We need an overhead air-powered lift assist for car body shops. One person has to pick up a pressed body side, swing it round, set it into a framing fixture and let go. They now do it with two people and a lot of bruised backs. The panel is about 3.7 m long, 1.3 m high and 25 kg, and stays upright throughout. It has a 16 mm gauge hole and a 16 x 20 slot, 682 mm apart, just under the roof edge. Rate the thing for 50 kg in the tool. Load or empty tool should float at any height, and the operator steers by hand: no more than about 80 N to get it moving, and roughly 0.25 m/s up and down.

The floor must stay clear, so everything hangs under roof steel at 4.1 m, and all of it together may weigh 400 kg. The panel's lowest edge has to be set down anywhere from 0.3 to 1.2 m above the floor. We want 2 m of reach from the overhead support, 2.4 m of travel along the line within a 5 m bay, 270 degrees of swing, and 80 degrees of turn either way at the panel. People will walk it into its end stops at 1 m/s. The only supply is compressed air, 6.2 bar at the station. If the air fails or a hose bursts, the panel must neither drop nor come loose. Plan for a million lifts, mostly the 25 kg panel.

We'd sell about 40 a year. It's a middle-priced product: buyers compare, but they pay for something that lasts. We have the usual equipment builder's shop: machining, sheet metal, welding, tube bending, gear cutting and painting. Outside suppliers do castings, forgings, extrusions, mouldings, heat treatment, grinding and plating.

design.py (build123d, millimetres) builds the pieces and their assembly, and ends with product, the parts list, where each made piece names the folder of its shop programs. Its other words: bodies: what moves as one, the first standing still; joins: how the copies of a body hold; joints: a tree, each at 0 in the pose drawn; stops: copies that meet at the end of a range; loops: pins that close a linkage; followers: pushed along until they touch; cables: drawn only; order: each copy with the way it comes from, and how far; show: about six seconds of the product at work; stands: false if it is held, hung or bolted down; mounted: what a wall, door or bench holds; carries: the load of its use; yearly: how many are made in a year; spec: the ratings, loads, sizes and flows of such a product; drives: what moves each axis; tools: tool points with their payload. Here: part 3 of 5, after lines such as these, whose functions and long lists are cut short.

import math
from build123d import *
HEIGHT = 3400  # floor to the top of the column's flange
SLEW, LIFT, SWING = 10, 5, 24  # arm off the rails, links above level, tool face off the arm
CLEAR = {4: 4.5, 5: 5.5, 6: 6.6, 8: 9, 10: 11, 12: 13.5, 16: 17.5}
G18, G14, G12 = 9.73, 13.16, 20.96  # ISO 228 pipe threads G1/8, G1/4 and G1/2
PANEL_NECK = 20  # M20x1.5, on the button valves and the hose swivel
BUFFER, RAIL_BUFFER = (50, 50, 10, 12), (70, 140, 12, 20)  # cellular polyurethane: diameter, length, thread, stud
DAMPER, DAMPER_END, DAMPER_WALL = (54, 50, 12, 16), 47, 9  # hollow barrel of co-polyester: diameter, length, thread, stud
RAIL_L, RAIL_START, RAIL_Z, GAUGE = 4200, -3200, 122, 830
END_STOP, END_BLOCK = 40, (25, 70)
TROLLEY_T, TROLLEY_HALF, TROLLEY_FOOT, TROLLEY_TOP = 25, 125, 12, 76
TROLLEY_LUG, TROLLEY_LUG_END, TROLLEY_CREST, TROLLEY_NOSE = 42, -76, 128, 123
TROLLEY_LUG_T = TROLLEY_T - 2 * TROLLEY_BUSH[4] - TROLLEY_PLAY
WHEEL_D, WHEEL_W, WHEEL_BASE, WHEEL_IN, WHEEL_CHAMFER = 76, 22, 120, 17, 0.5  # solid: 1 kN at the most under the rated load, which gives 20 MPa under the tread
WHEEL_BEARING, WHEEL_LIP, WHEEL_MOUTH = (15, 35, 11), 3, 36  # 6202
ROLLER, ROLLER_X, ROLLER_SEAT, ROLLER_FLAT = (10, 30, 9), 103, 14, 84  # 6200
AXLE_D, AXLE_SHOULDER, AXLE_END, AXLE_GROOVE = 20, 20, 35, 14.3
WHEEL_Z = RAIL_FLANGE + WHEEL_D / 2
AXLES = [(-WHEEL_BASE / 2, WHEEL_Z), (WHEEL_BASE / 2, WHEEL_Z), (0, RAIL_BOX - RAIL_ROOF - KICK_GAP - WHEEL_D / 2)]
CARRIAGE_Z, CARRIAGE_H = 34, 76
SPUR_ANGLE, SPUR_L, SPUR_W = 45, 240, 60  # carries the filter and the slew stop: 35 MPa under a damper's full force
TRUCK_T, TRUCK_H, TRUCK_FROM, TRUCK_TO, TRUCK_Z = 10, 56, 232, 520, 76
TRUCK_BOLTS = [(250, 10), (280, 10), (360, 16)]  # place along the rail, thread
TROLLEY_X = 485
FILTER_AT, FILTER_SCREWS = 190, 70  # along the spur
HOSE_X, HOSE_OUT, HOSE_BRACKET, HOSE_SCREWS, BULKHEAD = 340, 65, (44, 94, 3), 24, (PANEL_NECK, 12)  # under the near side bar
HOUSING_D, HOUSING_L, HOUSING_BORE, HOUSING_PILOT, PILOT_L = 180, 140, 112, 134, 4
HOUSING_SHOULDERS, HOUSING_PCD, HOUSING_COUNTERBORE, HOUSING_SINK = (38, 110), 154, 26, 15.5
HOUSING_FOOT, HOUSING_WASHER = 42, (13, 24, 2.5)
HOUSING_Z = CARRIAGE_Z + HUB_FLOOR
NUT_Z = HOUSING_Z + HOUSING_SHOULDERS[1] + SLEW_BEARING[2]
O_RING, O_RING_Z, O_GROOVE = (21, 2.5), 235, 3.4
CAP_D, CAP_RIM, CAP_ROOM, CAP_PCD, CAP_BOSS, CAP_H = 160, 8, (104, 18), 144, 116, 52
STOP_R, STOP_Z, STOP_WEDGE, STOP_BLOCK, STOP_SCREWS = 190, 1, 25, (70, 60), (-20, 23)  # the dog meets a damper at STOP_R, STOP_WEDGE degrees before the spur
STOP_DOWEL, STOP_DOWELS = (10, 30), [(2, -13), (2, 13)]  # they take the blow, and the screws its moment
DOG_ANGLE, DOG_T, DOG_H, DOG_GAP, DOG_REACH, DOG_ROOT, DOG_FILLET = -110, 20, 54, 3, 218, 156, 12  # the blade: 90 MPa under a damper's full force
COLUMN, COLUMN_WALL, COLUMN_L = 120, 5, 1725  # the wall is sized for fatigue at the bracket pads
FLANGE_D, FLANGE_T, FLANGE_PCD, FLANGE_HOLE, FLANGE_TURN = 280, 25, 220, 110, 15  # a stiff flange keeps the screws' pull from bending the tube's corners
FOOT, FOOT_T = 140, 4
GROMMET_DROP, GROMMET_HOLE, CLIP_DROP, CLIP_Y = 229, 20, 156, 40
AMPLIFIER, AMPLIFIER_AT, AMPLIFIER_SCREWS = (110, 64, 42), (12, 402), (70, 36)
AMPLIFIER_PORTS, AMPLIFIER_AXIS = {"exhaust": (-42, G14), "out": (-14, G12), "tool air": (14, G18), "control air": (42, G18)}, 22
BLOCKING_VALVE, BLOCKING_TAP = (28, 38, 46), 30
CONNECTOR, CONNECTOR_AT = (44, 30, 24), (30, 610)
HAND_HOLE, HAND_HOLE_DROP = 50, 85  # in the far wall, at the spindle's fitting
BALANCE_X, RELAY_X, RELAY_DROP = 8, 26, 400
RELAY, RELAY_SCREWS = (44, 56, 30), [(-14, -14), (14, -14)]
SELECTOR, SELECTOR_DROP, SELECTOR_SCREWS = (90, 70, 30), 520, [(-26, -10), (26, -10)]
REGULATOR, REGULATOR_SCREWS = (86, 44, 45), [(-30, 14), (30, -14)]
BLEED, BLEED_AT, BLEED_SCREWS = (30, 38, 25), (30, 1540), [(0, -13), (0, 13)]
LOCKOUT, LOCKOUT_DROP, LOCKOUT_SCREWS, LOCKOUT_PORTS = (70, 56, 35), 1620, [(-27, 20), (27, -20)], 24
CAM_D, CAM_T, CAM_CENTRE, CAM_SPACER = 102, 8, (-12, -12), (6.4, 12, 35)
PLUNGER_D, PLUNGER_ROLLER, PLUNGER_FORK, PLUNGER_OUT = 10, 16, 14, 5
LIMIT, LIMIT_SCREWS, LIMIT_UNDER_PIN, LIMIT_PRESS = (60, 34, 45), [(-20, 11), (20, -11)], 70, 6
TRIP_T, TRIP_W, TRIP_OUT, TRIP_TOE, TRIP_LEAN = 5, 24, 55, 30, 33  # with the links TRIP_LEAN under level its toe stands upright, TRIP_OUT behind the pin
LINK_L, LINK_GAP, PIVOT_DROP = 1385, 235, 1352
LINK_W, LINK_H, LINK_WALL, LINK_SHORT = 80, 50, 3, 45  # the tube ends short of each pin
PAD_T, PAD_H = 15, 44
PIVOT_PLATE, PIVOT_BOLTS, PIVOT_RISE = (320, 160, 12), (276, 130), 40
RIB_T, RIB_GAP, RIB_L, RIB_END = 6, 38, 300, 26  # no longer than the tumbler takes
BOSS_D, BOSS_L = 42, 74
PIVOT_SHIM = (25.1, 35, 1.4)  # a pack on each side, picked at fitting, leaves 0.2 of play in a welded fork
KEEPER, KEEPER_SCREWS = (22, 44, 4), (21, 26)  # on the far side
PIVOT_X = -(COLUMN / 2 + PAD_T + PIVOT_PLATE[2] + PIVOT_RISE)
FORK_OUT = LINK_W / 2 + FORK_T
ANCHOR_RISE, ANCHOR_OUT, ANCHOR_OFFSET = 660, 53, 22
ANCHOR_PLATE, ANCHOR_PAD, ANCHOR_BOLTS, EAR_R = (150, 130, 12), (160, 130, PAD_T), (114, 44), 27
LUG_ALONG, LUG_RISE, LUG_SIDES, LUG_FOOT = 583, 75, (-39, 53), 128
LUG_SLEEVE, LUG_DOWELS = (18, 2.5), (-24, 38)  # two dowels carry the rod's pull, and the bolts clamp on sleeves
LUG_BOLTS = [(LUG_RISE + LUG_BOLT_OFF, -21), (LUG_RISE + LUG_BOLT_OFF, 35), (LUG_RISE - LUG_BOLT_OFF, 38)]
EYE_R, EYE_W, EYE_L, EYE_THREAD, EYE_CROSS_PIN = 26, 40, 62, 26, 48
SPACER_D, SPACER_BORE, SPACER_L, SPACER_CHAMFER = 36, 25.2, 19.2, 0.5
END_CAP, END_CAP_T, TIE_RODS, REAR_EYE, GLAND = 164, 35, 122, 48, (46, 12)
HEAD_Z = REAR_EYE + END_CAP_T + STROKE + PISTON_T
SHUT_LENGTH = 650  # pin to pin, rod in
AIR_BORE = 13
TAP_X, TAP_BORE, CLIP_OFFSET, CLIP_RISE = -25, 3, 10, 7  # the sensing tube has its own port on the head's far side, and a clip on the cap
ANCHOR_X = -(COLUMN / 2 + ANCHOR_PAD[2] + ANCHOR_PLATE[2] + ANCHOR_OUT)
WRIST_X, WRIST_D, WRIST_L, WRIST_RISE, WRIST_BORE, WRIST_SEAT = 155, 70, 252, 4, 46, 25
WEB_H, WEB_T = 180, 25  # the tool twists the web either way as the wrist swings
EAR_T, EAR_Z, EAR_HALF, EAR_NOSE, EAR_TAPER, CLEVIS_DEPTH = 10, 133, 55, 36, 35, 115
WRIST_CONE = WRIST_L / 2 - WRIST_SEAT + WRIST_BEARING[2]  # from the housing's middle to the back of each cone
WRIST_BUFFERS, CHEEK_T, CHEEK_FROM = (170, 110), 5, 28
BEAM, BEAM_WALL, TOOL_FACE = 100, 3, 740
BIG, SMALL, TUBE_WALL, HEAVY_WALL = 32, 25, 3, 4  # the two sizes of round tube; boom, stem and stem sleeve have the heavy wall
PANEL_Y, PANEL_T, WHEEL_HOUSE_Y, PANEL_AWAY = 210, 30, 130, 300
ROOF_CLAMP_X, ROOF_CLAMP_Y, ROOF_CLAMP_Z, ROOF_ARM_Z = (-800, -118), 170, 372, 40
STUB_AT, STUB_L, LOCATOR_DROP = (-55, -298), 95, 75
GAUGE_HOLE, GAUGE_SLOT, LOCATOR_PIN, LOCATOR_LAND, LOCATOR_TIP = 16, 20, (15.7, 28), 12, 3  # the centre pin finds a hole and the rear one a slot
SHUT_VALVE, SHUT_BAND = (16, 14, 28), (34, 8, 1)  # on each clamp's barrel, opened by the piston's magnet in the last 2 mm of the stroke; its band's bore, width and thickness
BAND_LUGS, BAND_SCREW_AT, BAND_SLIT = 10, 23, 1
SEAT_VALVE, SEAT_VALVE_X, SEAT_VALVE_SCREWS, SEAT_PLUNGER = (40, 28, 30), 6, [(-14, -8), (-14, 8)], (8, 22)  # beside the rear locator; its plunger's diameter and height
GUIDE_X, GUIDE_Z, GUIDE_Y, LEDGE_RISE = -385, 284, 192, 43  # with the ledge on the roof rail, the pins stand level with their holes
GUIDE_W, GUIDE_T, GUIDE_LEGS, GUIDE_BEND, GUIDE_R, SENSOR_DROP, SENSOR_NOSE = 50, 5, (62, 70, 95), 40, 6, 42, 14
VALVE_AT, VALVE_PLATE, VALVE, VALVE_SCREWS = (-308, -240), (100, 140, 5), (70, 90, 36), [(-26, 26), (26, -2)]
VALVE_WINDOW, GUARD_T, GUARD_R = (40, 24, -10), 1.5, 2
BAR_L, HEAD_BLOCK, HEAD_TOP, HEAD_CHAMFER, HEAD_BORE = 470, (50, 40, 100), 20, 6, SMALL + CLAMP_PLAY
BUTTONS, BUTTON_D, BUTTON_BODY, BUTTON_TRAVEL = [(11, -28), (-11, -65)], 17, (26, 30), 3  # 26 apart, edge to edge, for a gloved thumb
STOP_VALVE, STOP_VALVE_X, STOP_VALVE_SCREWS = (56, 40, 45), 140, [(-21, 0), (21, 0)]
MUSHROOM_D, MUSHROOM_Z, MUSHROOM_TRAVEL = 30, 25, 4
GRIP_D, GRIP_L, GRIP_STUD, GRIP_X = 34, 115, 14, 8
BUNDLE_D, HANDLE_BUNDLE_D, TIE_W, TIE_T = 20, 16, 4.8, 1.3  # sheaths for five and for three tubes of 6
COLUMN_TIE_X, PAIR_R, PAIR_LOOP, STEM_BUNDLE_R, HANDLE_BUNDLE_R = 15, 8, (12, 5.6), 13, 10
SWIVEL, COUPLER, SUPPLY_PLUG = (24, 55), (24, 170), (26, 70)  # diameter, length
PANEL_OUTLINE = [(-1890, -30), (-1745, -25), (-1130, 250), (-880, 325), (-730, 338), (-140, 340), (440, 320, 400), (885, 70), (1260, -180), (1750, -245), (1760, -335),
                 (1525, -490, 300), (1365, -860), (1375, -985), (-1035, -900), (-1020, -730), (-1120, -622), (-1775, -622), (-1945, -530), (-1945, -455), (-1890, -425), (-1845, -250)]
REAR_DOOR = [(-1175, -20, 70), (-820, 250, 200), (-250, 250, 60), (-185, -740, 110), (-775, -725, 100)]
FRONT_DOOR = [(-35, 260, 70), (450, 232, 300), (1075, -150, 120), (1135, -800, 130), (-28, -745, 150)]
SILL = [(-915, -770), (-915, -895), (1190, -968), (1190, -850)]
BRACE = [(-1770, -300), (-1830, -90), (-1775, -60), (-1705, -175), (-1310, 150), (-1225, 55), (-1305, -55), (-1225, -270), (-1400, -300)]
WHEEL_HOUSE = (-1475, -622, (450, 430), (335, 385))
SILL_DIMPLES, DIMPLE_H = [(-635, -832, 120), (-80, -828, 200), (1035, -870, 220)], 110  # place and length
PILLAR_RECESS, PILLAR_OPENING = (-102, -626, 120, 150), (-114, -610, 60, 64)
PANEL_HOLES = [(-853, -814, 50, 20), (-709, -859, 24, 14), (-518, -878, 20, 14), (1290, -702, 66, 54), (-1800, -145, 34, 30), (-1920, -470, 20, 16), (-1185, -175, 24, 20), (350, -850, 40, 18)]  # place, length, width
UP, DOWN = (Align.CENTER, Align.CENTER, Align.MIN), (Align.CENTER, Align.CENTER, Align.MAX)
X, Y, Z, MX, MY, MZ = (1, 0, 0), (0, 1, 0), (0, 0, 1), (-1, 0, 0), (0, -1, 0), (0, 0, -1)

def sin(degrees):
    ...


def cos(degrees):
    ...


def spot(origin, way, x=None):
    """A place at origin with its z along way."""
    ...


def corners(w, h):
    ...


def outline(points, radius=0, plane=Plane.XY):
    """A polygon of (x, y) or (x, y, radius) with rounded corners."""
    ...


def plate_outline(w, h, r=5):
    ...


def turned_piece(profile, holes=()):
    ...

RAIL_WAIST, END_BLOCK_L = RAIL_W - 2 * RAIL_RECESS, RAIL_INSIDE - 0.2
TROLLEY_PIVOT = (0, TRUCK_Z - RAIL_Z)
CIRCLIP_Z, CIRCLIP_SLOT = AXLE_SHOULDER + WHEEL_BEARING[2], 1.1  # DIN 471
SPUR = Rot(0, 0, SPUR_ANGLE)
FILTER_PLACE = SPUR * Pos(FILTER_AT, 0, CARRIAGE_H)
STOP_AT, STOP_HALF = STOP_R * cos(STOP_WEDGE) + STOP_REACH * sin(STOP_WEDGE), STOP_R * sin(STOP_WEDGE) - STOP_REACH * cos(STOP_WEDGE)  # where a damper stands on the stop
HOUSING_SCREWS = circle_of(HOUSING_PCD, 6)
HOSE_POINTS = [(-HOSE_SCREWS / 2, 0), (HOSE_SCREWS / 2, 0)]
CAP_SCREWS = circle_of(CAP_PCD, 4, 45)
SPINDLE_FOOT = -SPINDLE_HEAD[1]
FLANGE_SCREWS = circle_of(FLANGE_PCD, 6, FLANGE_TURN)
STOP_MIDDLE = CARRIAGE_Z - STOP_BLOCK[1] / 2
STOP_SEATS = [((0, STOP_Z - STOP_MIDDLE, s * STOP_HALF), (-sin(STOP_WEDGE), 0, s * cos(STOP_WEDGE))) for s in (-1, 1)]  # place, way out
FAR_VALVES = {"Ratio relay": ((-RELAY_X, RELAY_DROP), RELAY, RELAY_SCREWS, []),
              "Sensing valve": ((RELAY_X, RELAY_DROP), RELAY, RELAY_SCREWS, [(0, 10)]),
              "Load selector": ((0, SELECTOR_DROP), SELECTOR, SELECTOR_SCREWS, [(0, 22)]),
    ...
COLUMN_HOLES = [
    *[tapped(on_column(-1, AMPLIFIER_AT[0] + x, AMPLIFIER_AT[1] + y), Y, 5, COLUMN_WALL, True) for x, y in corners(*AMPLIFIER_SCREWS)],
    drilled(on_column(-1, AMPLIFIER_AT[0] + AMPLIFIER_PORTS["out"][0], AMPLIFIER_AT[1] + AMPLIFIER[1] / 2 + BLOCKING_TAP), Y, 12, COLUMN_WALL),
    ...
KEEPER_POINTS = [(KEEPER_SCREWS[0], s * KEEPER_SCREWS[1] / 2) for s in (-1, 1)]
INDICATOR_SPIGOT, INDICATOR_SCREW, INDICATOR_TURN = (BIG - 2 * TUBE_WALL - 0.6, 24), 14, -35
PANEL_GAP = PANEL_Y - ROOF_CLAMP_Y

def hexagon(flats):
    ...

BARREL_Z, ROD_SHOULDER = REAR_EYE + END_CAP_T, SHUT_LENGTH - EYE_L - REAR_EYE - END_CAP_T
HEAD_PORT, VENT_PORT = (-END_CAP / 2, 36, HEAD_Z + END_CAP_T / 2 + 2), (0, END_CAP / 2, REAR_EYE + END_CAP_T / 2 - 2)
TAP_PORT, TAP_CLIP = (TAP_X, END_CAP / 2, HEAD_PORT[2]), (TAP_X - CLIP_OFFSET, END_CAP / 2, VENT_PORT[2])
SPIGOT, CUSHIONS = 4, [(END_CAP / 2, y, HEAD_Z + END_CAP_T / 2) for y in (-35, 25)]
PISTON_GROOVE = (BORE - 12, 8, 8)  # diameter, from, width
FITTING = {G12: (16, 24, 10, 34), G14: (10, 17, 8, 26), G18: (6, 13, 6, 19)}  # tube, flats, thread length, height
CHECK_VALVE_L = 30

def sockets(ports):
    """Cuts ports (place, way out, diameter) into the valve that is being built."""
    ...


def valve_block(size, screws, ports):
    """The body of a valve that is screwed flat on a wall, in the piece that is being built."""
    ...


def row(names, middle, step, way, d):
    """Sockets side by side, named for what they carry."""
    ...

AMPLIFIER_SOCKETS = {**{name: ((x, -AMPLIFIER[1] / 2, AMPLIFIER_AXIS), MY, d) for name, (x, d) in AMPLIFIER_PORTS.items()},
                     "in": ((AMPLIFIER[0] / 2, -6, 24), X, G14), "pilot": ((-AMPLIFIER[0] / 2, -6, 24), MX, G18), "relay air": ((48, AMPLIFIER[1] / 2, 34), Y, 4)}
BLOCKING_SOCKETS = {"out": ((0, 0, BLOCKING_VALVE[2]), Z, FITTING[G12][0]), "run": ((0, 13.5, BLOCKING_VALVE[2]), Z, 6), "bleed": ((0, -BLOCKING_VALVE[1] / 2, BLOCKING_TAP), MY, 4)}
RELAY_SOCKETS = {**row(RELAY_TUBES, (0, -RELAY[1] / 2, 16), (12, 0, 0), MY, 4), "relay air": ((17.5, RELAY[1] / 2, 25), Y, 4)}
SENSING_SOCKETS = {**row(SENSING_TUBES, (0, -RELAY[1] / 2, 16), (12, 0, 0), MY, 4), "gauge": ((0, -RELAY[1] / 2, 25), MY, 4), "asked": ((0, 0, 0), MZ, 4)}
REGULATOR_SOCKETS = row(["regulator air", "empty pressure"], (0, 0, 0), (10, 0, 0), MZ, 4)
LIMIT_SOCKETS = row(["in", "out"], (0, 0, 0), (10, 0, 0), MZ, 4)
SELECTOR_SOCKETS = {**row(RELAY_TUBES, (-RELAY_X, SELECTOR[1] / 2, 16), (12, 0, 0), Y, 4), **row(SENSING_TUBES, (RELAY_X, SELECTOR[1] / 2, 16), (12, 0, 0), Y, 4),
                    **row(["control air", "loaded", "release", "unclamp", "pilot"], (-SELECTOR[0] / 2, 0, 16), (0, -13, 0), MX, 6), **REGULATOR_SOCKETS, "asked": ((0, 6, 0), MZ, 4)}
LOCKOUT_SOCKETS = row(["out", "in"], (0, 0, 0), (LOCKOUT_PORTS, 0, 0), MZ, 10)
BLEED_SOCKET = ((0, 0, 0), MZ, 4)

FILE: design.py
BREAKOUT_SOCKETS = {**row(["right clamp", "tool air", "left clamp"], (0, CONNECTOR[1] / 2, CONNECTOR[2] / 2), (14, 0, 0), Y, 6), "bundle": ((0, -CONNECTOR[1] / 2, CONNECTOR[2] / 2), MY, HANDLE_BUNDLE_D)}
STOP_SOCKETS = {**row(["in", "left clamp", "right clamp"], (0, -STOP_VALVE[1] / 2, 16), (13, 0, 0), MY, 6), **row(["run", "release"], (0, -STOP_VALVE[1] / 2, 32), (13, 0, 0), MY, 6)}
VALVE_TOP = [((x, VALVE[1] / 2, z), Y, 6) for x in (6, 27) for z in (10, 20)] + [((16, VALVE[1] / 2, 15), Y, 6), ((-22, VALVE[1] / 2, 22), Y, HANDLE_BUNDLE_D)]
VALVE_BOTTOM = [((24, -VALVE[1] / 2, z), MY, 6) for z in (14, 24)]
VALVE_BACK = [((-4 + x, VALVE_WINDOW[2] + y, 0), MZ, 6) for x, y in corners(12, 10)]
VALVE_CHAIN = {"out": ((-19, VALVE_WINDOW[2] - 7, 0), MZ, 4), "in": ((-4, VALVE[1] / 2, 20), Y, 4)}
FILTER_SOCKETS = [((0, -25, 135), MY, 10), ((0, 25, 135), Y, 10)]
SENSOR_SOCKETS = row(["in", "out"], (13, 0, -21), (0, 0, -14), X, 4)
SEAT_SOCKETS = row(["in", "out"], (0, -SEAT_VALVE[1] / 2, SEAT_PLUNGER[1]), (12, 0, 0), MY, 4)
SHUT_Y = (SHUT_BAND[0] + SHUT_VALVE[1]) / 2
JAW_SOCKETS = {"in": ((0, SHUT_Y, -SHUT_VALVE[2] / 2), MZ, 4), "out": ((0, SHUT_Y, SHUT_VALVE[2] / 2), Z, 4)}
TOGGLE_SOCKETS = row(["in", "out"], (-SHUT_VALVE[0] / 2, SHUT_Y, 0), (0, 0, 10), MX, 4)
BAND_SCREW = spot((-BAND_SCREW_AT, BAND_LUGS / 2, 0), Y)
INDICATOR_SOCKETS = [((24, y, 20), X, 6) for y in (-7, 7)]
BUTTON_SOCKETS = row(["in", "out"], (0, 0, -HEAD_BLOCK[1] - BUTTON_BODY[1]), (0, 13, 0), MZ, 6)
# The roller's axis from the upper pin, and the same from the middle of the regulator.
CAM_ALONG = CAM_CENTRE[1] * sin(LIFT) - CAM_CENTRE[0] * cos(LIFT)
CAM_REACH = CAM_ALONG + math.sqrt(((CAM_D + PLUNGER_ROLLER) / 2) ** 2 - math.hypot(*CAM_CENTRE) ** 2 + CAM_ALONG**2)
CAM_Z = FORK_OUT + KEEPER[2] + CAM_SPACER[2]
PLUNGER_AT = (BALANCE_X - PIVOT_X - CAM_REACH, 0, CAM_Z + CAM_T / 2 - COLUMN / 2)
PLUNGER_IN = PLUNGER_AT[0] - PLUNGER_FORK - REGULATOR[0] / 2
TRIP_Z = CAM_Z + CAM_T
LIMIT_PLUNGER_AT = (BALANCE_X - PIVOT_X - RELAY_X - TRIP_OUT - PLUNGER_ROLLER / 2 + LIMIT_PRESS, 0, TRIP_Z + TRIP_T / 2 - COLUMN / 2)
LIMIT_PLUNGER_IN = LIMIT_PLUNGER_AT[0] - PLUNGER_FORK - LIMIT[0] / 2


def make_amplifier():
    with BuildPart() as valve:
        valve_block(AMPLIFIER, corners(*AMPLIFIER_SCREWS), AMPLIFIER_SOCKETS.values())
        extrude(Plane.XY.offset(AMPLIFIER[2]) * plate_outline(56, 34, 3), amount=4)  # the pilot's cover
    return valve.part

def make_exhaust_throttle():
    _, flats, length, _ = FITTING[G14]
    with BuildPart() as throttle:
        Cylinder(G14 / 2, length, align=DOWN)
        extrude(hexagon(flats), amount=5)
        Cylinder(flats / 2 - 1, 18, align=UP)  # the sintered silencer
        Cylinder(2.5, 24, align=UP)  # the needle
        Cylinder(4, 30, mode=Mode.SUBTRACT)
    return throttle.part


def make_blocking_valve():
    w, t, length = BLOCKING_VALVE
    with BuildPart() as valve:
        Cylinder(G12 / 2, FITTING[G12][2], align=DOWN)
        extrude(hexagon(FITTING[G12][1]), amount=8)  # turns in the body
        extrude(Plane.XY.offset(8) * plate_outline(w, t, 3), amount=length - 8)
        Cylinder(AIR_BORE / 2, 2 * length, mode=Mode.SUBTRACT)
        sockets(BLOCKING_SOCKETS.values())
    return valve.part


def make_regulator():
    with BuildPart() as valve:
        valve_block(REGULATOR, REGULATOR_SCREWS, REGULATOR_SOCKETS.values())
        with Locations(spot((REGULATOR[0] / 2, 0, PLUNGER_AT[2]), MX)):
            Cylinder(PLUNGER_D / 2 + 0.02, 40, align=UP, mode=Mode.SUBTRACT)
        with Locations(spot((-REGULATOR[0] / 2, 0, PLUNGER_AT[2]), MX)):
            Cone(14, 12, 18, align=UP)  # the knob that sets the empty balance
    return valve.part


def make_limit_valve():
    with BuildPart() as valve:
        valve_block(LIMIT, LIMIT_SCREWS, LIMIT_SOCKETS.values())
        with Locations(spot((LIMIT[0] / 2, 0, LIMIT_PLUNGER_AT[2]), MX)):
            Cylinder(PLUNGER_D / 2 + 0.02, 40, align=UP, mode=Mode.SUBTRACT)
    return valve.part


def make_plunger():
    """The roller's axis is z, and the stem points to -x."""
    with BuildPart() as plunger:
        Cylinder(PLUNGER_ROLLER / 2, CAM_T - 2)
        with Locations((3, 0, 0)):
            Box(PLUNGER_FORK + 3, PLUNGER_D, CAM_T + 6, align=(Align.MAX, Align.CENTER, Align.CENTER))
        with Locations(spot((-PLUNGER_FORK, 0, 0), MX)):
            Cylinder(PLUNGER_D / 2, 36, align=UP)
    return plunger.part


def make_ratio_relay():
    with BuildPart() as valve:
        valve_block(RELAY, RELAY_SCREWS, RELAY_SOCKETS.values())
        with Locations((0, 10, RELAY[2])):
            Cylinder(18, 16, align=UP)  # the gauge
        with Locations(spot((0, RELAY[1] / 2, RELAY[2] / 2), Y)):
            Cylinder(11, 26, align=UP)
            with Locations((0, 0, 26)):
                Cone(14, 12, 22, align=UP)  # the knob that sets the loaded balance
    return valve.part


def make_sensing_valve():
    with BuildPart() as valve:
        valve_block(RELAY, RELAY_SCREWS, SENSING_SOCKETS.values())
        with Locations((0, 10, RELAY[2])):
            Cylinder(17, 8, align=UP)  # the diaphragm's cover
    return valve.part


def make_selector():
    with BuildPart() as valve:
        valve_block(SELECTOR, SELECTOR_SCREWS, SELECTOR_SOCKETS.values())
    return valve.part


def make_bleed_valve():
    with BuildPart() as valve:
        valve_block(BLEED, BLEED_SCREWS, [BLEED_SOCKET])
        with Locations((0, 0, BLEED[2])):
            Cylinder(7, 14, align=UP)  # the knob
        with Locations(spot((BLEED[0] / 2, 0, BLEED[2] / 2), X)):
            Cone(6, 4, 10, align=UP)  # the silencer
    return valve.part


def make_lockout_valve():
    with BuildPart() as valve:
        valve_block(LOCKOUT, LOCKOUT_SCREWS, LOCKOUT_SOCKETS.values())
        with Locations((0, 0, LOCKOUT[2])):
            Cylinder(20, 6, align=UP)
            Box(8, 40, 24, align=UP)  # the knob
        with Locations((0, 0, LOCKOUT[2] + 15)):
            Cylinder(4, 8, rotation=(0, 90, 0), mode=Mode.SUBTRACT)  # for a padlock
        with Locations(spot((0, -LOCKOUT[1] / 2, LOCKOUT[2] / 2), MY)):
            Cone(9, 7, 20, align=UP)  # the silencer
    return valve.part


def connector(ports):
    with BuildPart() as block:
        valve_block(CONNECTOR, [(0, 0)], ports.values())
    return block.part


def make_clamp_valve():
    with BuildPart() as valve:
        valve_block(VALVE, VALVE_SCREWS, VALVE_TOP + VALVE_BOTTOM + VALVE_BACK)
    return valve.part


def make_filter_regulator():
    with BuildPart() as unit:
        extrude(plate_outline(FILTER_SCREWS + 24, 26, 4), amount=4)
        with Locations((-24, 0, 0)):
            Box(4, 26, 112, align=UP)  # its bracket
        with Locations((0, 0, 110)):
            Box(52, 50, 50, align=UP)
            Cylinder(19, 86, align=DOWN)  # the bowl
            Cylinder(17, 80, align=UP)  # the knob
        with Locations(*[(x, 0, 4) for x in (-FILTER_SCREWS / 2, FILTER_SCREWS / 2)]):
            Hole(CLEAR[6] / 2, 4)
        sockets(FILTER_SOCKETS)
    return unit.part


def make_sensor():
    with BuildPart() as valve:
        Box(26, 26, 40, align=DOWN)
        Cylinder(SENSOR_NOSE / 2, GUIDE_T + 6, align=UP)
        Cylinder(4, PANEL_Y - GUIDE_Y, align=UP)  # the plunger, pressed by the roof rail
        sockets(SENSOR_SOCKETS.values())
    return valve.part


def make_seat_valve():
    with BuildPart() as valve:
        valve_block(SEAT_VALVE, SEAT_VALVE_SCREWS, SEAT_SOCKETS.values())
        with Locations(spot((0, 0, SEAT_PLUNGER[1]), X)):
            Cylinder(SEAT_PLUNGER[0] / 2, PANEL_GAP - SEAT_VALVE_X, align=UP)  # the plunger, pressed by the roof rail
    return valve.part


def shut_valve(ports):
    """z is the axis of the barrel that its band goes round."""
    (w, h, length), (bore, wide, t) = SHUT_VALVE, SHUT_BAND
    with BuildPart() as valve:
        Cylinder(bore / 2 + t, wide)
        Box(w, bore / 2 + h, length, align=(Align.CENTER, Align.MIN, Align.CENTER))
        Box(BAND_SCREW_AT + wide / 2, BAND_LUGS, wide, align=(Align.MAX, Align.CENTER, Align.CENTER))
        Box(bore, BAND_SLIT, wide, align=(Align.MAX, Align.CENTER, Align.CENTER), mode=Mode.SUBTRACT)
        Cylinder(bore / 2, length, mode=Mode.SUBTRACT)
        with Locations(BAND_SCREW):
            CounterBoreHole(2, CLEAR[4] / 2, BAND_LUGS / 2)  # clear in the first lug, M4 in the second
        sockets(ports.values())
    return valve.part


def make_indicator():
    with BuildPart() as indicator:
        Cylinder(INDICATOR_SPIGOT[0] / 2, INDICATOR_SPIGOT[1], align=DOWN)
        with Locations(spot((-BIG / 2, 0, -INDICATOR_SCREW), X)):
            Cylinder(2.5, 19, align=UP, mode=Mode.SUBTRACT)
        extrude(outline([(-18, -16), (24, -16), (24, 16), (-18, 16)], 4), amount=32)
        with Locations((0, 0, 32)):
            Cone(11, 8, 8, align=UP)
        sockets(INDICATOR_SOCKETS)
    return indicator.part


BUTTON_NOSE = 6  # of the neck, in front of the handle's head


def make_button_valve():
    """The neck passes the head from behind; its front is z = 0."""
    side, length = BUTTON_BODY
    with BuildPart() as valve:
        extrude(Plane.XY.offset(-HEAD_BLOCK[1]) * plate_outline(side, side, 2), amount=-length)
        with Locations((0, 0, BUTTON_NOSE)):
            Cylinder(PANEL_NECK / 2, HEAD_BLOCK[1] + BUTTON_NOSE, align=DOWN)
            Cylinder(4.02, 16, align=DOWN, mode=Mode.SUBTRACT)
        sockets(BUTTON_SOCKETS.values())
    return valve.part


def push_button(d, travel, high):
    """The cap on its stem, over a neck that ends at BUTTON_NOSE."""
    under = BUTTON_NOSE + travel
    return turned_piece([(0, -5), (4, -5), (4, under), (d / 2, under), (d / 2, under + 0.55 * high), (0.3 * d, under + 0.9 * high), (0, under + high)])


MUSHROOM = spot((0, STOP_VALVE[1] / 2, MUSHROOM_Z), Y)


def make_stop_valve():
    with BuildPart() as valve:
        valve_block(STOP_VALVE, STOP_VALVE_SCREWS, STOP_SOCKETS.values())
        with Locations(MUSHROOM * Pos(0, 0, BUTTON_NOSE)):
            Cylinder(11, BUTTON_NOSE, align=DOWN)
            Cylinder(4.02, 16, align=DOWN, mode=Mode.SUBTRACT)
    return valve.part


def make_grip():
    r = GRIP_D / 2
    return turned_piece([(0, -GRIP_STUD), (5.2, -GRIP_STUD), (6, 0.8 - GRIP_STUD), (6, 0), (r + 2, 0), (r + 2, 4), (r - 1.5, 10, 8), (r, GRIP_L / 2, 200), (r - 1.5, GRIP_L - 10, 8), (r + 1.5, GRIP_L - 4, 2), (r - 2, GRIP_L, 3), (0, GRIP_L)])


def buffer(d, length, size, stud):
    return turned_piece([(0, -stud), (size / 2 - 0.8, -stud), (size / 2, 0.8 - stud), (size / 2, 0), (d / 2, 0), (d / 2, length, 0.08 * d), (0, length)])


def make_slew_damper():
    d, length, size, stud = DAMPER
    end, wall = DAMPER_END / 2, DAMPER_WALL
    barrel = [(end, 0), (d / 2, length / 4, d / 2), (d / 2, 3 * length / 4, d / 2), (end, length, 2), (end - wall, length, 2), (d / 2 - wall, length / 2, d / 2), (end - wall, wall), (0, wall)]
    return turned_piece([(0, -stud), (size / 2 - 0.8, -stud), (size / 2, 0.8 - stud), (size / 2, 0), *barrel])


def make_hole_plug():
    r = HAND_HOLE / 2
    return turned_piece([(0, 0), (r - 1.5, 0), (r - 1.5, -10), (r - 0.5, -10), (r + 0.5, -COLUMN_WALL - 0.6), (r - 0.05, -COLUMN_WALL), (r - 0.05, 0), (r + 3, 0), (r + 2, 2), (0, 2)])


def make_grommet():
    r = GROMMET_HOLE / 2
    return turned_piece([(7.5, -COLUMN_WALL - 3), (r + 3, -COLUMN_WALL - 3, 1), (r + 3, -COLUMN_WALL), (r, -COLUMN_WALL), (r, 0), (r + 4, 0), (r + 3, 9, 3), (6, 9), (6, -COLUMN_WALL)])


def make_hose_clip():
    with BuildPart() as clip:
        with Locations((0, 4, 0)):
            Box(16, 22, 12, align=UP)
        with Locations((0, 0, 12)):
            Hole(CLEAR[5] / 2)
        with Locations((0, CLIP_OFFSET, CLIP_RISE)):
            Cylinder(2.3, 16, rotation=(0, 90, 0), mode=Mode.SUBTRACT)
    return clip.part


def hose_coupler(d, length):
    return turned_piece([(5, 0), (7, 0), (d / 2, 6), (d / 2, 0.4 * length), (d / 2 - 2, 0.42 * length), (d / 2 - 2, 0.56 * length), (d / 2 - 1, 0.58 * length), (d / 2 - 1, length - 2), (d / 2 - 2, length), (5, length)])


def make_hose_swivel():
    (d, length), (neck, high) = SWIVEL, BULKHEAD
    return turned_piece([(5.1, -high), (neck / 2, -high), (neck / 2, 0), (d / 2, 0), (d / 2, 0.4 * length), (d / 2 - 2, 0.42 * length), (d / 2 - 2, 0.56 * length), (d / 2 - 1, 0.58 * length), (d / 2 - 1, length - 2), (d / 2 - 2, length), (5.1, length)])


def make_quick_coupler():
    """Tube fitting, socket with its sleeve, and the crimped tail of the supply hose."""
    r, length = COUPLER[0] / 2, COUPLER[1]
    ferrule = [(r - 1.5 * (k % 2), 112 + 7 * k) for k in range(8)]
    return turned_piece([(5, 0), (7, 0), (7, 8), (r - 1, 10), (r - 1, 56), (r - 4, 58), (r - 4, 66), (r + 1, 68), (r + 1, 96), (r - 4, 98), (r - 4, 110), *ferrule, (r - 1, length), (5, length)])


def tube_plug(shape, core):
    with BuildPart() as plug:
        extrude(shape, amount=4)
        fillet(plug.edges().group_by(Axis.Z)[-1], 1.5)
        extrude(core, amount=-13)
    return plug.part


def cable_tie(core, hose, radius):
    """Drawn round a member, given by circles (x, y, r), and round the hoses that lie on it."""
    def hull(grow):
        with BuildSketch() as sketch:
            for x, y, r in [*core, (*hose, radius)]:
                with Locations((x, y)):
                    Circle(r + grow)
            for a, b in zip([*core, (*hose, radius)], [*core[1:], (*hose, radius), core[0]]):
                way = math.degrees(math.atan2(b[1] - a[1], b[0] - a[0]) - math.acos((a[2] - b[2]) / math.dist(a[:2], b[:2])))
                ends = [(x + (r + grow) * cos(way), y + (r + grow) * sin(way)) for x, y, r in (a, b)]
                add(outline([a[:2], *ends, b[:2]]))
            if len(core) > 1:
                add(outline([c[:2] for c in core] + [hose]))
        return sketch.sketch

    with BuildPart() as tie:
        extrude(hull(TIE_T), amount=TIE_W / 2, both=True)
        with Locations((hose[0], hose[1] + radius + 2.5, 0)):
            Box(7, 5, 8)  # its head
        extrude(hull(0), amount=TIE_W, both=True, mode=Mode.SUBTRACT)
    return tie.part


def box_tie(w, h, wall, x):
    a, b, r = w / 2 - 2 * wall, h / 2 - 2 * wall, 2 * wall
    return cable_tie([(-a, b, r), (-a, -b, r), (a, -b, r), (a, b, r)], (x, h / 2 + BUNDLE_D / 2 + 1.5), BUNDLE_D / 2 + 0.5)


def round_tie(d, radius):
    return cable_tie([(0, 0, d / 2)], (0, d / 2 + radius + 0.5), radius)


def make_pair_tie():
    """Round two tubes of 6."""
    w, h = PAIR_LOOP
    with BuildPart() as tie:
        with BuildSketch():
            SlotOverall(w + 2 * TIE_T, h + 2 * TIE_T)
            SlotOverall(w, h, mode=Mode.SUBTRACT)
        extrude(amount=TIE_W / 2, both=True)
        with Locations((0, h / 2 + 2.5, 0)):
            Box(7, 5, 8)  # its head
    return tie.part


# ================================================================ the work: x along the car, y up, z toward the tool from the panel's inner face
def make_body_side():
    cx, cy, base, face = WHEEL_HOUSE
    bulge = PANEL_Y - WHEEL_HOUSE_Y
    with BuildPart() as house:
        for z, size in ((0, base), (bulge, face)):
            with BuildSketch(Plane.XY.offset(z)), Locations((cx, cy)):
                Ellipse(*size)
        loft(ruled=True)
        split(bisect_by=Plane((0, cy, 0), z_dir=Y))
    with BuildPart() as panel:
        extrude(outline(PANEL_OUTLINE), amount=-PANEL_T)
        for door in (REAR_DOOR, FRONT_DOOR):
            extrude(outline(door), amount=-PANEL_T, mode=Mode.SUBTRACT)
        extrude(outline(SILL, 15), amount=35, taper=25)
        for x, y, length in SILL_DIMPLES:
            with BuildSketch(Plane.XY.offset(35)), Locations((x, y)):
                SlotOverall(length, DIMPLE_H)
            extrude(amount=-25, taper=35, mode=Mode.SUBTRACT)
        extrude(outline(BRACE, 12), amount=14, taper=25)
        for (x, y, w, h), deep, taper in ((PILLAR_RECESS, 10, 35), (PILLAR_OPENING, PANEL_T, 0)):
            with BuildSketch(), Locations((x, y)):
                RectangleRounded(w, h, w / 5)
            extrude(amount=-deep, taper=taper, mode=Mode.SUBTRACT)
        with BuildSketch():
            for x, y, length, width in PANEL_HOLES:
                with Locations((x, y)):
                    SlotOverall(length, width)
        extrude(amount=bulge, both=True, mode=Mode.SUBTRACT)
        add(house.part)
        with BuildSketch(Plane.XY.offset(bulge - PANEL_T)), Locations((cx, cy)):
            Ellipse(face[0] - 20, face[1] - 20)
        extrude(amount=-bulge, mode=Mode.SUBTRACT)
        with BuildSketch(Plane.XY.offset(bulge)), Locations((-1325, -440)):
            RectangleRounded(120, 170, 30)
        extrude(amount=-bulge, mode=Mode.SUBTRACT)
        for x, length in zip(ROOF_CLAMP_X, (GAUGE_SLOT, GAUGE_HOLE)):
            for mouth, deep, taper in ((0, PANEL_T, 0), (2.4, 1.2, 45)):  # the gauge slot and hole, with drawn edges
                with BuildSketch(), Locations((x, ROOF_CLAMP_Z - LOCATOR_DROP)):
                    SlotOverall(length + mouth, GAUGE_HOLE + mouth)
                extrude(amount=-deep, taper=taper, mode=Mode.SUBTRACT)
    return panel.part


# ================================================================ where each copy stands, on which body, and in which order it goes in
# Screws that have no lock nut go in with medium threadlocker.
PLACES, BODIES, JOINS, ORDER = {}, {"rails": []}, [], []


def point(frame, *xyz):
    return [round(v, 3) for v in (frame * Pos(*xyz)).position]


def heading(frame, way):
    return [round(v, 6) for v in ((frame * Pos(*way)).position - frame.position).normalized()]


def screwed(size, length):
    return f"Screw M{size}x{length}"


class Group:
    """Pieces that are put together aside, step by step, on one body."""

    def __init__(self, name, body):
        self.name, self.body, self.steps = name, body, []

    def copy(self, piece, place, body=None):
        PLACES.setdefault(piece, []).append(place)
        name = f"{piece}-{len(PLACES[piece])}"
        BODIES.setdefault(body or self.body, []).append(name)
        return name

    def step(self, names, frame, way, travel):
        self.steps.append({"put": names, "from": heading(frame, way), "travel": travel} if self.steps else {"put": names})

    def put(self, piece, place, way=Z, travel=40, body=None, **joins):
        """One copy; it comes from way, in its own coordinates. joins: kind=the copy, or copies, that it is joined to."""
        name = self.copy(piece, place, body)
        self.step([name], place, way, travel)
        JOINS.extend([name, other, kind] for kind, others in joins.items() for other in ([others] if isinstance(others, str) else others))
        return name

    def several(self, piece, places, travel=40, body=None):
        """Copies that come from their own +z, all the same way."""
        names = [self.copy(piece, place, body) for place in places]
        self.step(names, places[0], Z, travel)
        return names

    def screws(self, size, length, frame, points, z):
        return self.several(screwed(size, length), [frame * Pos(x, y, z) for x, y in points], length + 5)

    def mount(self, piece, place, points, height, tube, *moving):
        """A valve or block, with its moving part (piece, place, body), screwed to rivet nuts in a tube's wall. The column's thicker wall is tapped instead."""
        for x, y in () if tube == column_tube else points:
            self.put("Rivet nut", place * Pos(x, y, 0), travel=15, crimp=tube)
        names = self.unit([(piece, place), *moving], place)
        self.screws(5, 5 * math.ceil(height / 5 + 2), place, points, height)
        return names

    def unit(self, parts, frame, way=Z, travel=40):
        """The parts (piece, place, body) of one bought unit."""
        names = [self.copy(*part) for part in parts]
        self.step(names, frame, way, travel)
        return names

    def take(self, group, frame=Pos(), way=Z, travel=40):
        ORDER.append({"group": group.name, "steps": group.steps})
        self.step(["@" + group.name], frame, way, travel)

    def tie(self, piece, place, member, body=None):
        name = self.copy(piece, place, body)
        self.steps.append({"put": [name], "in_place": "tied"})
        JOINS.extend([[name, member, "tie"]] * bool(member))


FLIP = Rot(180, 0, 0)
TOP = Pos(0, 0, HEIGHT)
ARM = TOP * Rot(0, 0, SLEW)
UPPER = ARM * Pos(PIVOT_X, 0, -PIVOT_DROP) * Rot(0, LIFT, 0)
LOWER = ARM * Pos(PIVOT_X, 0, -PIVOT_DROP - LINK_GAP) * Rot(0, LIFT, 0)
END = ARM * Pos(PIVOT_X - LINK_L * cos(LIFT), 0, -PIVOT_DROP - LINK_GAP / 2 + LINK_L * sin(LIFT))
WRIST = END * Pos(-WRIST_X, 0, 0) * Rot(0, 0, SWING)
TOOL = WRIST * Pos(0, TOOL_FACE, 0)
ANCHOR = ARM * Pos(ANCHOR_X, 0, ANCHOR_RISE - PIVOT_DROP)
ROD_PIN = UPPER * Pos(-LUG_ALONG, 0, LUG_RISE)
CYLINDER_LENGTH = (ROD_PIN.position - ANCHOR.position).length
ROD_WAY = (ROD_PIN.position - ANCHOR.position).normalized()
CYLINDER = spot(ANCHOR.position, ROD_WAY, Vector(heading(ARM, Y)).cross(ROD_WAY))
whole = Group("lift assist", "rails")
JOINTS, STOPS, LOOPS = [], [], []


def joint(name, kind, on, moves, frame, way, **words):
    JOINTS.append({"name": name, "type": kind, "on": on, "moves": moves, "at": point(frame, 0, 0, 0), "axis": heading(frame, way), **words})


# ---------------------------------------------------------------- slew unit and carriage
RAILS = [TOP * spot((RAIL_START, s * GAUGE / 2, RAIL_Z), X, Y) for s in (-1, 1)]
rails = whole.several("Rail", RAILS)
TRAVEL_SHORT = END_STOP + END_BLOCK[0] / 2 + RAIL_BUFFER[1] + TROLLEY_NOSE + TROLLEY_X
TRAVEL = [RAIL_START + TRAVEL_SHORT, RAIL_START + RAIL_L - TRAVEL_SHORT]
SLEW_RANGE = [SPUR_ANGLE - DOG_ANGLE - SLEW + STOP_WEDGE - 360, SPUR_ANGLE - DOG_ANGLE - SLEW - STOP_WEDGE]  # the arm stops short of the hanging supply hose, from either side
joint("travel", "slide", "rails", "carriage", TOP * Pos(0, 0, RAIL_Z), X, range=TRAVEL)
joint("slew", "hinge", "carriage", "column", TOP * Pos(0, 0, HOUSING_Z + HOUSING_L / 2), Z, range=SLEW_RANGE)

HOUSING = TOP * Pos(0, 0, HOUSING_Z)
slew_unit = Group("slew unit", "carriage")
housing = slew_unit.put("Slew housing", HOUSING)
LOWER_BEARING, UPPER_BEARING = HOUSING * Pos(0, 0, HOUSING_SHOULDERS[0]) * FLIP, HOUSING * Pos(0, 0, HOUSING_SHOULDERS[1])
low_cup, _ = slew_unit.unit([("Slew bearing cup", LOWER_BEARING, "carriage"), ("Slew bearing cone", LOWER_BEARING, "column")], LOWER_BEARING, travel=60)
slew_unit.put("Slew seal", HOUSING * Pos(0, 0, 1 - PILOT_L), MZ, press=housing)

spindle = Group("spindle", "column")
shaft = spindle.put("Spindle", ARM)
disc = spindle.put("Spindle disc", ARM, travel=250, weld=shaft)  # fillets round the shank above and round the head below
dog = spindle.put("Slew dog", ARM * Rot(0, 0, DOG_ANGLE), X, weld=disc)
SPINDLE_FITTING = ARM * Pos(0, 0, SPINDLE_FOOT - CHECK_VALVE_L) * FLIP
spindle.put("Check valve", ARM * Pos(0, 0, SPINDLE_FOOT) * FLIP)
spindle.put("Fitting G1/4", SPINDLE_FITTING)

carriage = Group("carriage", "carriage")
DECK = TOP * Pos(0, 0, CARRIAGE_Z)
deck = carriage.put("Carriage", DECK)
carriage.take(slew_unit, travel=60)
carriage.several("Hardened washer M12", [DECK * FLIP * Pos(x, y, -HOUSING_SINK) for x, y in HOUSING_SCREWS], 20)
carriage.screws(12, 45, DECK * FLIP, HOUSING_SCREWS, HOUSING_WASHER[2] - HOUSING_SINK)
carriage.take(spindle, way=MZ, travel=260)
top_cup, _ = carriage.unit([("Slew bearing cup", UPPER_BEARING, "carriage"), ("Slew bearing cone", UPPER_BEARING, "column")], UPPER_BEARING, travel=80)
JOINS += [[low_cup, housing, "press"], [top_cup, housing, "press"]]
carriage.put("Spindle nut", ARM * Pos(0, 0, NUT_Z), travel=50, body="column")
carriage.put("Swivel O-ring", ARM * Pos(0, 0, O_RING_Z), body="column")
CAP = HOUSING * Pos(0, 0, HOUSING_L)
carriage.put("Swivel cap", CAP, travel=50)
carriage.screws(6, 20, CAP, CAP_SCREWS, CAP_RIM)
CAP_ELBOW = CAP * Pos(0, 0, CAP_H) * Rot(0, 0, SPUR_ANGLE + 90)
carriage.put("Elbow G1/4", CAP_ELBOW)
FILTER = DECK * FILTER_PLACE
carriage.put("Filter regulator", FILTER)
carriage.screws(6, 16, FILTER, [(-FILTER_SCREWS / 2, 0), (FILTER_SCREWS / 2, 0)], 4)
SLEW_STOP = TOP * SPUR * spot((STOP_AT, 0, STOP_MIDDLE), MY, X)
UNDER_STOP = SLEW_STOP * spot((0, -STOP_BLOCK[1] / 2, 0), MY, X)
for x, y in STOP_DOWELS:
    carriage.put("Dowel 10x30", UNDER_STOP * Pos(x, y, -STOP_BLOCK[1] - STOP_DOWEL[1] / 2), press=deck)
carriage.put("Slew stop", SLEW_STOP, MY, 70)
carriage.several("Hardened washer M12", [UNDER_STOP * Pos(x, 0, 0) for x in STOP_SCREWS], 20)
carriage.screws(12, 90, UNDER_STOP, [(x, 0) for x in STOP_SCREWS], HOUSING_WASHER[2])
for angle, seat in zip(SLEW_RANGE, STOP_SEATS):
    STOPS.append({"joint": "slew", "at": angle, "between": [dog, carriage.put("Slew buffer", SLEW_STOP * spot(*seat), travel=20)]})

BRACKET = DECK * Pos(HOSE_X, -GAUGE / 2, -HOSE_BRACKET[2])
SWIVEL_PLACE = BRACKET * Pos(0, HOSE_OUT, 0) * FLIP
carriage.put("Hose bracket", BRACKET, MZ)
carriage.screws(6, 16, BRACKET * FLIP, HOSE_POINTS, 0)
carriage.put("Hose swivel", SWIVEL_PLACE)
carriage.put("Neck nut", BRACKET * Pos(0, HOSE_OUT, HOSE_BRACKET[2]))

rail_buffers = []
for sy in (-1, 1):
    for sx in (-1, 1):
        frame = TOP * spot((sx * TROLLEY_X, sy * GAUGE / 2, RAIL_Z), (0, -sx, 0), (sx, 0, 0))  # x leads to the rail's end
        rocker, pivot = f"trolley {len(rail_buffers) + 1}", frame * Pos(*TROLLEY_PIVOT, 0)
        trolley = Group(rocker, rocker)
        body = trolley.put("Trolley body", frame)
        for side in (Pos(), FLIP):
            trolley.put("Trolley bush", pivot * side * Pos(0, 0, TROLLEY_LUG_T / 2), press=body)
        trolley.put("Trolley sleeve", pivot * Pos(0, 0, -TROLLEY_T / 2), body="carriage")
        joint(rocker, "hinge", "carriage", rocker, pivot, Z)
        LOOPS.append({"between": ["rails", rocker], "type": "slot", "at": point(frame, *AXLES[1], 0), "axis": heading(frame, Z), "along": list(X)})  # the rail sets its tilt
        rail_buffers.append(trolley.put("Rail buffer", frame * spot((TROLLEY_NOSE, WHEEL_Z, 0), X), travel=25))
        for x, z in AXLES:
            axle = trolley.put("Trolley axle", frame * Pos(x, z, 0), travel=60, press=body)
            for side in (Pos(), FLIP):
                seat, name = frame * Pos(x, z, 0) * side, f"wheel {len(PLACES.get('Trolley wheel', [])) + 1}"
                wheel = Group(name, name)
                tread = wheel.put("Trolley wheel", seat * Pos(0, 0, WHEEL_IN))
                at = seat * Pos(0, 0, AXLE_SHOULDER)
                outer, inner = wheel.unit([("Wheel bearing outer ring", at, name), ("Wheel bearing inner ring", at, rocker)], at)
                JOINS += [[outer, tread, "press"], [outer, tread, "snap"]]
                trolley.take(wheel, seat)
                trolley.put("Wheel circlip", seat * Pos(0, 0, CIRCLIP_Z), snap=axle)
                joint(name, "hinge", rocker, name, at * Pos(0, 0, WHEEL_BEARING[2] / 2), Z)
        for x in (-ROLLER_X, ROLLER_X) if sy < 0 else ():  # only the near rail guides: the far trolleys float 3 mm each way in their slot
            seat, name = frame * spot((x, ROLLER_SEAT, 0), MY), f"roller {len(PLACES.get('Washer M10', [])) + 1}"
            trolley.put("Washer M10", seat)
            at = seat * Pos(0, 0, 2)
            trolley.unit([("Guide roller outer ring", at, name), ("Guide roller inner ring", at, rocker)], at)
            trolley.screws(10, 25, at, [(0, 0)], ROLLER[2])
            joint(name, "hinge", rocker, name, at * Pos(0, 0, ROLLER[2] / 2), Z)
        truck = TOP * spot((0, sy * GAUGE / 2, TRUCK_Z), (0, sy, 0), (sx, 0, 0))
        carriage.put("Truck plate", truck * Pos(0, 0, TROLLEY_T / 2))
        carriage.put("Truck plate", truck * Pos(0, 0, -TROLLEY_T / 2 - TRUCK_T), MZ)
        carriage.take(trolley, travel=120)
        for size, length in ((10, 60), (16, 70)):
            bolts = [(x, 0) for x, m in TRUCK_BOLTS + [(TROLLEY_X, 16)] if m == size]
            carriage.screws(size, length, truck, bolts, TROLLEY_T / 2 + TRUCK_T)
            carriage.several(f"Lock nut M{size}", [truck * FLIP * Pos(x, 0, TROLLEY_T / 2 + TRUCK_T) for x, _ in bolts], 30)
whole.take(carriage, way=X, travel=1800)
for frame in RAILS:
    for z in (END_STOP, RAIL_L - END_STOP):
        across = frame * spot((0, WHEEL_Z, z), MX, Z)
        whole.put("End block", across * Pos(0, 0, -END_BLOCK_L / 2), X if z > END_STOP else MX, 90)
        whole.put("Bolt M12x120", across * Pos(0, 0, RAIL_WAIST / 2), travel=125)
        whole.put("Lock nut M12", across * FLIP * Pos(0, 0, RAIL_WAIST / 2))
STOPS += [{"joint": "travel", "at": at, "between": [rail_buffers[k], f"End block-{k + 1}"]} for k, at in enumerate(TRAVEL)]

# ---------------------------------------------------------------- column
def pivot_bracket(name, body, frame):
    """A plate with two bushed bosses on ribs. x is up, and z leads from the plate's back to the pins."""
    bracket = Group(name, body)
    plate = bracket.put("Pivot plate", frame)
    ribs = [bracket.put("Pivot rib", frame * spot((0, y, PIVOT_PLATE[2]), MY, X), Y, weld=plate) for y in (-RIB_GAP / 2, RIB_GAP / 2 + RIB_T)]
    axes = [frame * spot((s * LINK_GAP / 2, 0, PIVOT_PLATE[2] + PIVOT_RISE), MY, X) for s in (1, -1)]
    bosses = [bracket.put("Pivot boss", axis * Pos(0, 0, -BOSS_L / 2), Y, weld=ribs) for axis in axes]
    for axis, boss in zip(axes, bosses):
        for side in (Pos(), FLIP):
            bracket.put("Pivot bush", axis * side * Pos(0, 0, BOSS_L / 2), press=boss)
    return bracket


def pin_in(frame, body, side=Y, cam=False):
    """A pin with its keeper. z is along the pin, to the far side, and x toward the keeper."""
    whole.put("Pivot pin", frame, travel=125, body=body)
    whole.put("Keeper", frame * Pos(0, 0, FORK_OUT), side, 45, body)
    seat, length = FORK_OUT + KEEPER[2], 12
    if cam:
        whole.several("Cam spacer", [frame * Pos(x, y, seat) for x, y in KEEPER_POINTS], body=body)
        whole.put("Balance cam", frame * Pos(*CAM_CENTRE, CAM_Z), body=body)
        whole.put("Trip lever", frame * Pos(0, 0, TRIP_Z), body=body)
        seat, length = TRIP_Z + TRIP_T, length + CAM_SPACER[2] + CAM_T + TRIP_T
    whole.several(screwed(6, length), [frame * Pos(x, y, seat) for x, y in KEEPER_POINTS], length + 8, body)


def shim(frame, body, way):
    """Fills the gaps on both sides of a boss or eye, before its pin goes in."""
    for z in (LINK_W / 2 - PIVOT_SHIM[2], -LINK_W / 2):
        whole.put("Pivot shim", frame * Pos(0, 0, z), way, 70, body)


column = Group("column", "column")
column_tube = column.put("Column tube", ARM * Pos(0, 0, FOOT_T - COLUMN_L))
column.put("Column flange", ARM * Pos(0, 0, -FLANGE_T), weld=column_tube)
column.put("Column foot", ARM * Pos(0, 0, -COLUMN_L), MZ, weld=column_tube)
PIVOT_FACE = ARM * spot((-COLUMN / 2, 0, -PIVOT_DROP - LINK_GAP / 2), MX, Z)
ANCHOR_FACE = ARM * spot((-COLUMN / 2, 0, ANCHOR_RISE + ANCHOR_OFFSET - PIVOT_DROP), MX, Z)
for s in (1, -1):
    column.put("Pivot pad", PIVOT_FACE * Pos(s * PIVOT_BOLTS[0] / 2, 0, 0), weld=column_tube)
column.put("Anchor pad", ANCHOR_FACE, weld=column_tube)
column.take(pivot_bracket("column bracket", "column", PIVOT_FACE * Pos(0, 0, PAD_T)), PIVOT_FACE)
column.screws(12, 25, PIVOT_FACE, corners(*PIVOT_BOLTS), PAD_T + PIVOT_PLATE[2])
anchor, ANCHOR_PIN = Group("anchor", "column"), ANCHOR * spot((0, 0, 0), Y, X)
plate = anchor.put("Anchor plate", ANCHOR_FACE * Pos(0, 0, ANCHOR_PAD[2]))
anchor.put("Anchor ear", ANCHOR_PIN * Pos(0, 0, -FORK_OUT), MX, weld=plate)
anchor.put("Keeper anchor ear", ANCHOR_PIN * Pos(0, 0, LINK_W / 2), MX, weld=plate)
column.take(anchor, ANCHOR_FACE)
column.screws(12, 25, ANCHOR_FACE, corners(*ANCHOR_BOLTS), ANCHOR_PAD[2] + ANCHOR_PLATE[2])

NEAR, FAR = ARM * spot((0, -COLUMN / 2, 0), MY, X), ARM * spot((BALANCE_X, COLUMN / 2, 0), Y, MX)  # the walls that carry the valves; y is up
AMPLIFIER_PLACE, COLUMN_CONNECTOR = NEAR * Pos(AMPLIFIER_AT[0], -AMPLIFIER_AT[1], 0), NEAR * Pos(CONNECTOR_AT[0], -CONNECTOR_AT[1], 0)
column.mount("Flow amplifier", AMPLIFIER_PLACE, corners(*AMPLIFIER_SCREWS), AMPLIFIER[2], column_tube)
AMPLIFIER_OUT = {name: AMPLIFIER_PLACE * spot(*AMPLIFIER_SOCKETS[name][:2], X) for name in AMPLIFIER_PORTS}
for name, piece in zip(AMPLIFIER_OUT, ("Exhaust throttle", "Blocking valve", "Fitting G1/8", "Fitting G1/8")):
    column.put(piece, AMPLIFIER_OUT[name], travel=20)
AMPLIFIER_IN, AMPLIFIER_PILOT = (AMPLIFIER_PLACE * spot(*AMPLIFIER_SOCKETS[name][:2], up) for name, up in (("in", Y), ("pilot", MY)))
INLET = AMPLIFIER_IN * Pos(0, 0, CHECK_VALVE_L)
column.put("Line filter", AMPLIFIER_IN)
column.put("Elbow G1/4", INLET)
column.put("Elbow G1/8", AMPLIFIER_PILOT)
FAR_PLACES = {name: FAR * Pos(across, -drop, 0) for name, ((across, drop), *_) in FAR_VALVES.items()}
PLUNGER, LIMIT_PLUNGER = FAR_PLACES["Balance regulator"] * Pos(*PLUNGER_AT), FAR_PLACES["Limit valve"] * Pos(*LIMIT_PLUNGER_AT)
PLUNGERS = {"Balance regulator": [("Regulator plunger", PLUNGER, "plunger")], "Limit valve": [("Limit plunger", LIMIT_PLUNGER, "limit plunger")]}
for name, (_, size, screws, _) in FAR_VALVES.items():
    column.mount(name, FAR_PLACES[name], screws, size[2], column_tube, *PLUNGERS.get(name, []))
joint("plunger", "slide", "column", "plunger", PLUNGER * Pos(-REGULATOR[0] / 2, 0, 0), MX, range=[-PLUNGER_OUT, PLUNGER_IN])
joint("limit plunger", "slide", "column", "limit plunger", LIMIT_PLUNGER * Pos(-LIMIT[0] / 2, 0, 0), MX, range=[0, LIMIT_PLUNGER_IN])
STOPS += [{"joint": "plunger", "at": PLUNGER_IN, "between": ["Regulator plunger-1", "Balance regulator-1"]}, {"joint": "limit plunger", "at": LIMIT_PLUNGER_IN, "between": ["Limit plunger-1", "Limit valve-1"]}]
column.put("Hole plug", ARM * spot((0, COLUMN / 2, -HAND_HOLE_DROP), Y), travel=20, snap=column_tube)
column.mount("Tube connector", COLUMN_CONNECTOR, [(0, 0)], CONNECTOR[2], column_tube)
GROMMET, CLIP = ARM * spot((COLUMN / 2, 0, -GROMMET_DROP), X), ARM * spot((-COLUMN / 2, CLIP_Y, -CLIP_DROP - 10), MX, MY)
column.put("Grommet", GROMMET, snap=column_tube)
column.mount("Hose clip", CLIP, [(0, 0)], 12, column_tube)
whole.take(column, way=MZ, travel=90)
for x, y in FLANGE_SCREWS:
    whole.put(screwed(16, 45), ARM * Pos(x, y, -FLANGE_T) * FLIP, travel=50, body="column")

# ---------------------------------------------------------------- links and lift cylinder
link_pins, link_tubes = {}, {}
for body, frame, piece in (("upper link", UPPER, "Upper link"), ("lower link", LOWER, "Lower link")):
    link = Group(body, body)
    tube = link_tubes[body] = link.put(piece, frame * spot((-LINK_SHORT, 0, 0), MX, MY))
    link_pins[body] = [frame * spot((0, 0, 0), Y, MX), frame * spot((-LINK_L, 0, 0), Y, X)]
    for pin in link_pins[body]:
        link.put("Link cap", pin * spot((LINK_SHORT, 0, 0), MX, Z), weld=tube)
        link.put("Fork plate", pin * Pos(0, 0, -FORK_OUT), MZ, weld=tube)
        link.put("Keeper fork plate", pin * Pos(0, 0, LINK_W / 2), weld=tube)
    whole.take(link, frame, MX, 90)
    shim(link_pins[body][0], body, Y if body == "upper link" else MY)
    pin_in(link_pins[body][0], body, cam=body == "upper link")
END_FACE = END * spot((-PIVOT_RISE - PIVOT_PLATE[2], 0, 0), X, Z)
end_bracket = pivot_bracket("end bracket", "end bracket", END_FACE)

wrist = Group("wrist housing", "end bracket")
WRIST_FACE, WRIST_AXIS = END_FACE * FLIP, END * Pos(-WRIST_X, 0, WRIST_RISE)
plate = wrist.put("Wrist plate", WRIST_FACE)
web = wrist.put("Wrist web", END * spot((-PIVOT_RISE - 2 * PIVOT_PLATE[2], -WEB_T / 2, 0), Y, MX), X, weld=plate)
wrist_housing = wrist.put("Wrist housing", WRIST_AXIS, MX, weld=web)
for side in (Pos(), FLIP):
    at = WRIST_AXIS * side * Pos(0, 0, WRIST_L / 2 - WRIST_SEAT)
    cup, _ = wrist.unit([("Wrist bearing cup", at, "end bracket"), ("Wrist bearing cone", at, "tool")], at, travel=70)
    JOINS.append([cup, wrist_housing, "press"])
    wrist.put("Wrist seal", WRIST_AXIS * side * Pos(0, 0, WRIST_L / 2) * FLIP, MZ, press=wrist_housing)
wrist.put("Wrist spacer", WRIST_AXIS * Pos(0, 0, WRIST_CONE), travel=50, body="tool")
wrist_buffers = wrist.several("Wrist buffer", [WRIST_FACE * Pos(x, y, PIVOT_PLATE[2]) for x, y in corners(*WRIST_BUFFERS)], 14)
end_bracket.take(wrist, WRIST_FACE)
# The bolts' low heads face the wrist, so that its ears stay clear of them while the buffers give.
end_bracket.several("Bolt M12x45", [WRIST_FACE * Pos(x, y, PIVOT_PLATE[2]) for x, y in corners(*PIVOT_BOLTS)], 50)
end_bracket.several("Lock nut M12", [END_FACE * Pos(x, y, PIVOT_PLATE[2]) for x, y in corners(*PIVOT_BOLTS)])
whole.take(end_bracket, END, MX, 90)
for body in link_pins:
    shim(link_pins[body][1], body, MY if body == "upper link" else Y)
    pin_in(link_pins[body][1], body)

LUG = ROD_PIN * spot((0, 0, 0), Y, MZ)
for y in LUG_DOWELS:
    whole.put("Dowel 12x100", LUG * Pos(LUG_RISE, y, -50), travel=100, body="upper link", press=link_tubes["upper link"])
whole.put("Lug plate", LUG * Pos(0, 0, -FORK_OUT), MZ, body="upper link")
whole.several("Lug sleeve", [LUG * Pos(x, y, -LINK_W / 2) for x, y in LUG_BOLTS], 100, "upper link")
whole.put("Keeper lug plate", LUG * Pos(0, 0, LINK_W / 2), body="upper link")
whole.several("Bolt M12x120", [LUG * Pos(x, y, -FORK_OUT) * FLIP for x, y in LUG_BOLTS], 125, "upper link")
whole.several("Lock nut M12", [LUG * Pos(x, y, FORK_OUT) for x, y in LUG_BOLTS], body="upper link")

cylinder = Group("lift cylinder", "cylinder")
PISTON = CYLINDER * Pos(0, 0, BARREL_Z + CYLINDER_LENGTH - SHUT_LENGTH)
cylinder.unit([("Cylinder cap", CYLINDER), ("Cylinder barrel", CYLINDER * Pos(0, 0, BARREL_Z - SPIGOT)), ("Cylinder head", CYLINDER),
               *[("Tie rod", CYLINDER * Pos(x, y, REAR_EYE)) for x, y in corners(TIE_RODS, TIE_RODS)],
               *[("Cushion screw", CYLINDER * spot(at, X)) for at in CUSHIONS],
               ("Rod bush", CYLINDER * Pos(0, 0, HEAD_Z)), ("Rod seal", CYLINDER * Pos(0, 0, HEAD_Z + END_CAP_T + 6.5) * FLIP),
               ("Piston rod", PISTON, "piston rod"), ("Piston seal", PISTON * Pos(0, 0, PISTON_GROOVE[1]), "piston rod")], CYLINDER)
JOINS.append(["Piston seal-1", "Piston rod-1", "snap"])
LOCK_VALVE = CYLINDER * spot(HEAD_PORT, MX)
cylinder.put("Lock valve", LOCK_VALVE)
cylinder.put("Breather", CYLINDER * spot(VENT_PORT, Y))
SENSING_ELBOW, SENSING_CLIP = CYLINDER * spot(TAP_PORT, Y, MZ), CYLINDER * spot(TAP_CLIP, Y, Z)
cylinder.put("Sensing elbow", SENSING_ELBOW)
cylinder.put("Hose clip", SENSING_CLIP)
cylinder.screws(5, 20, SENSING_CLIP, [(0, 0)], 12)
EYE, eye = CYLINDER * spot((0, 0, CYLINDER_LENGTH), Y, MZ), Group("rod eye", "piston rod")
rod_eye = eye.put("Rod eye", EYE)
for side in (Pos(), FLIP):
    eye.put("Needle bearing", EYE * side, press=rod_eye)
cylinder.take(eye, CYLINDER)
cylinder.put("Spring pin", EYE * Pos(EYE_CROSS_PIN, 0, -EYE_W / 2), travel=50, body="piston rod", press=rod_eye)
whole.take(cylinder, ARM, (-1, 0, 1), 150)
shim(ANCHOR_PIN, "column", MY)
pin_in(ANCHOR_PIN, "column")
for z in (EYE_W / 2 + 0.4, -EYE_W / 2 - 0.4 - SPACER_L):
    whole.put("Eye spacer", LUG * Pos(0, 0, z), MX, 60, "upper link")
pin_in(LUG, "upper link", MY)

# ---------------------------------------------------------------- wrist clevis and extension
FACING = WRIST * spot((0, CLEVIS_DEPTH, 0), Y, MX)  # z leads out along the extension, y is up
clevis = Group("clevis", "tool")
plate = clevis.put("Bolt plate", FACING)
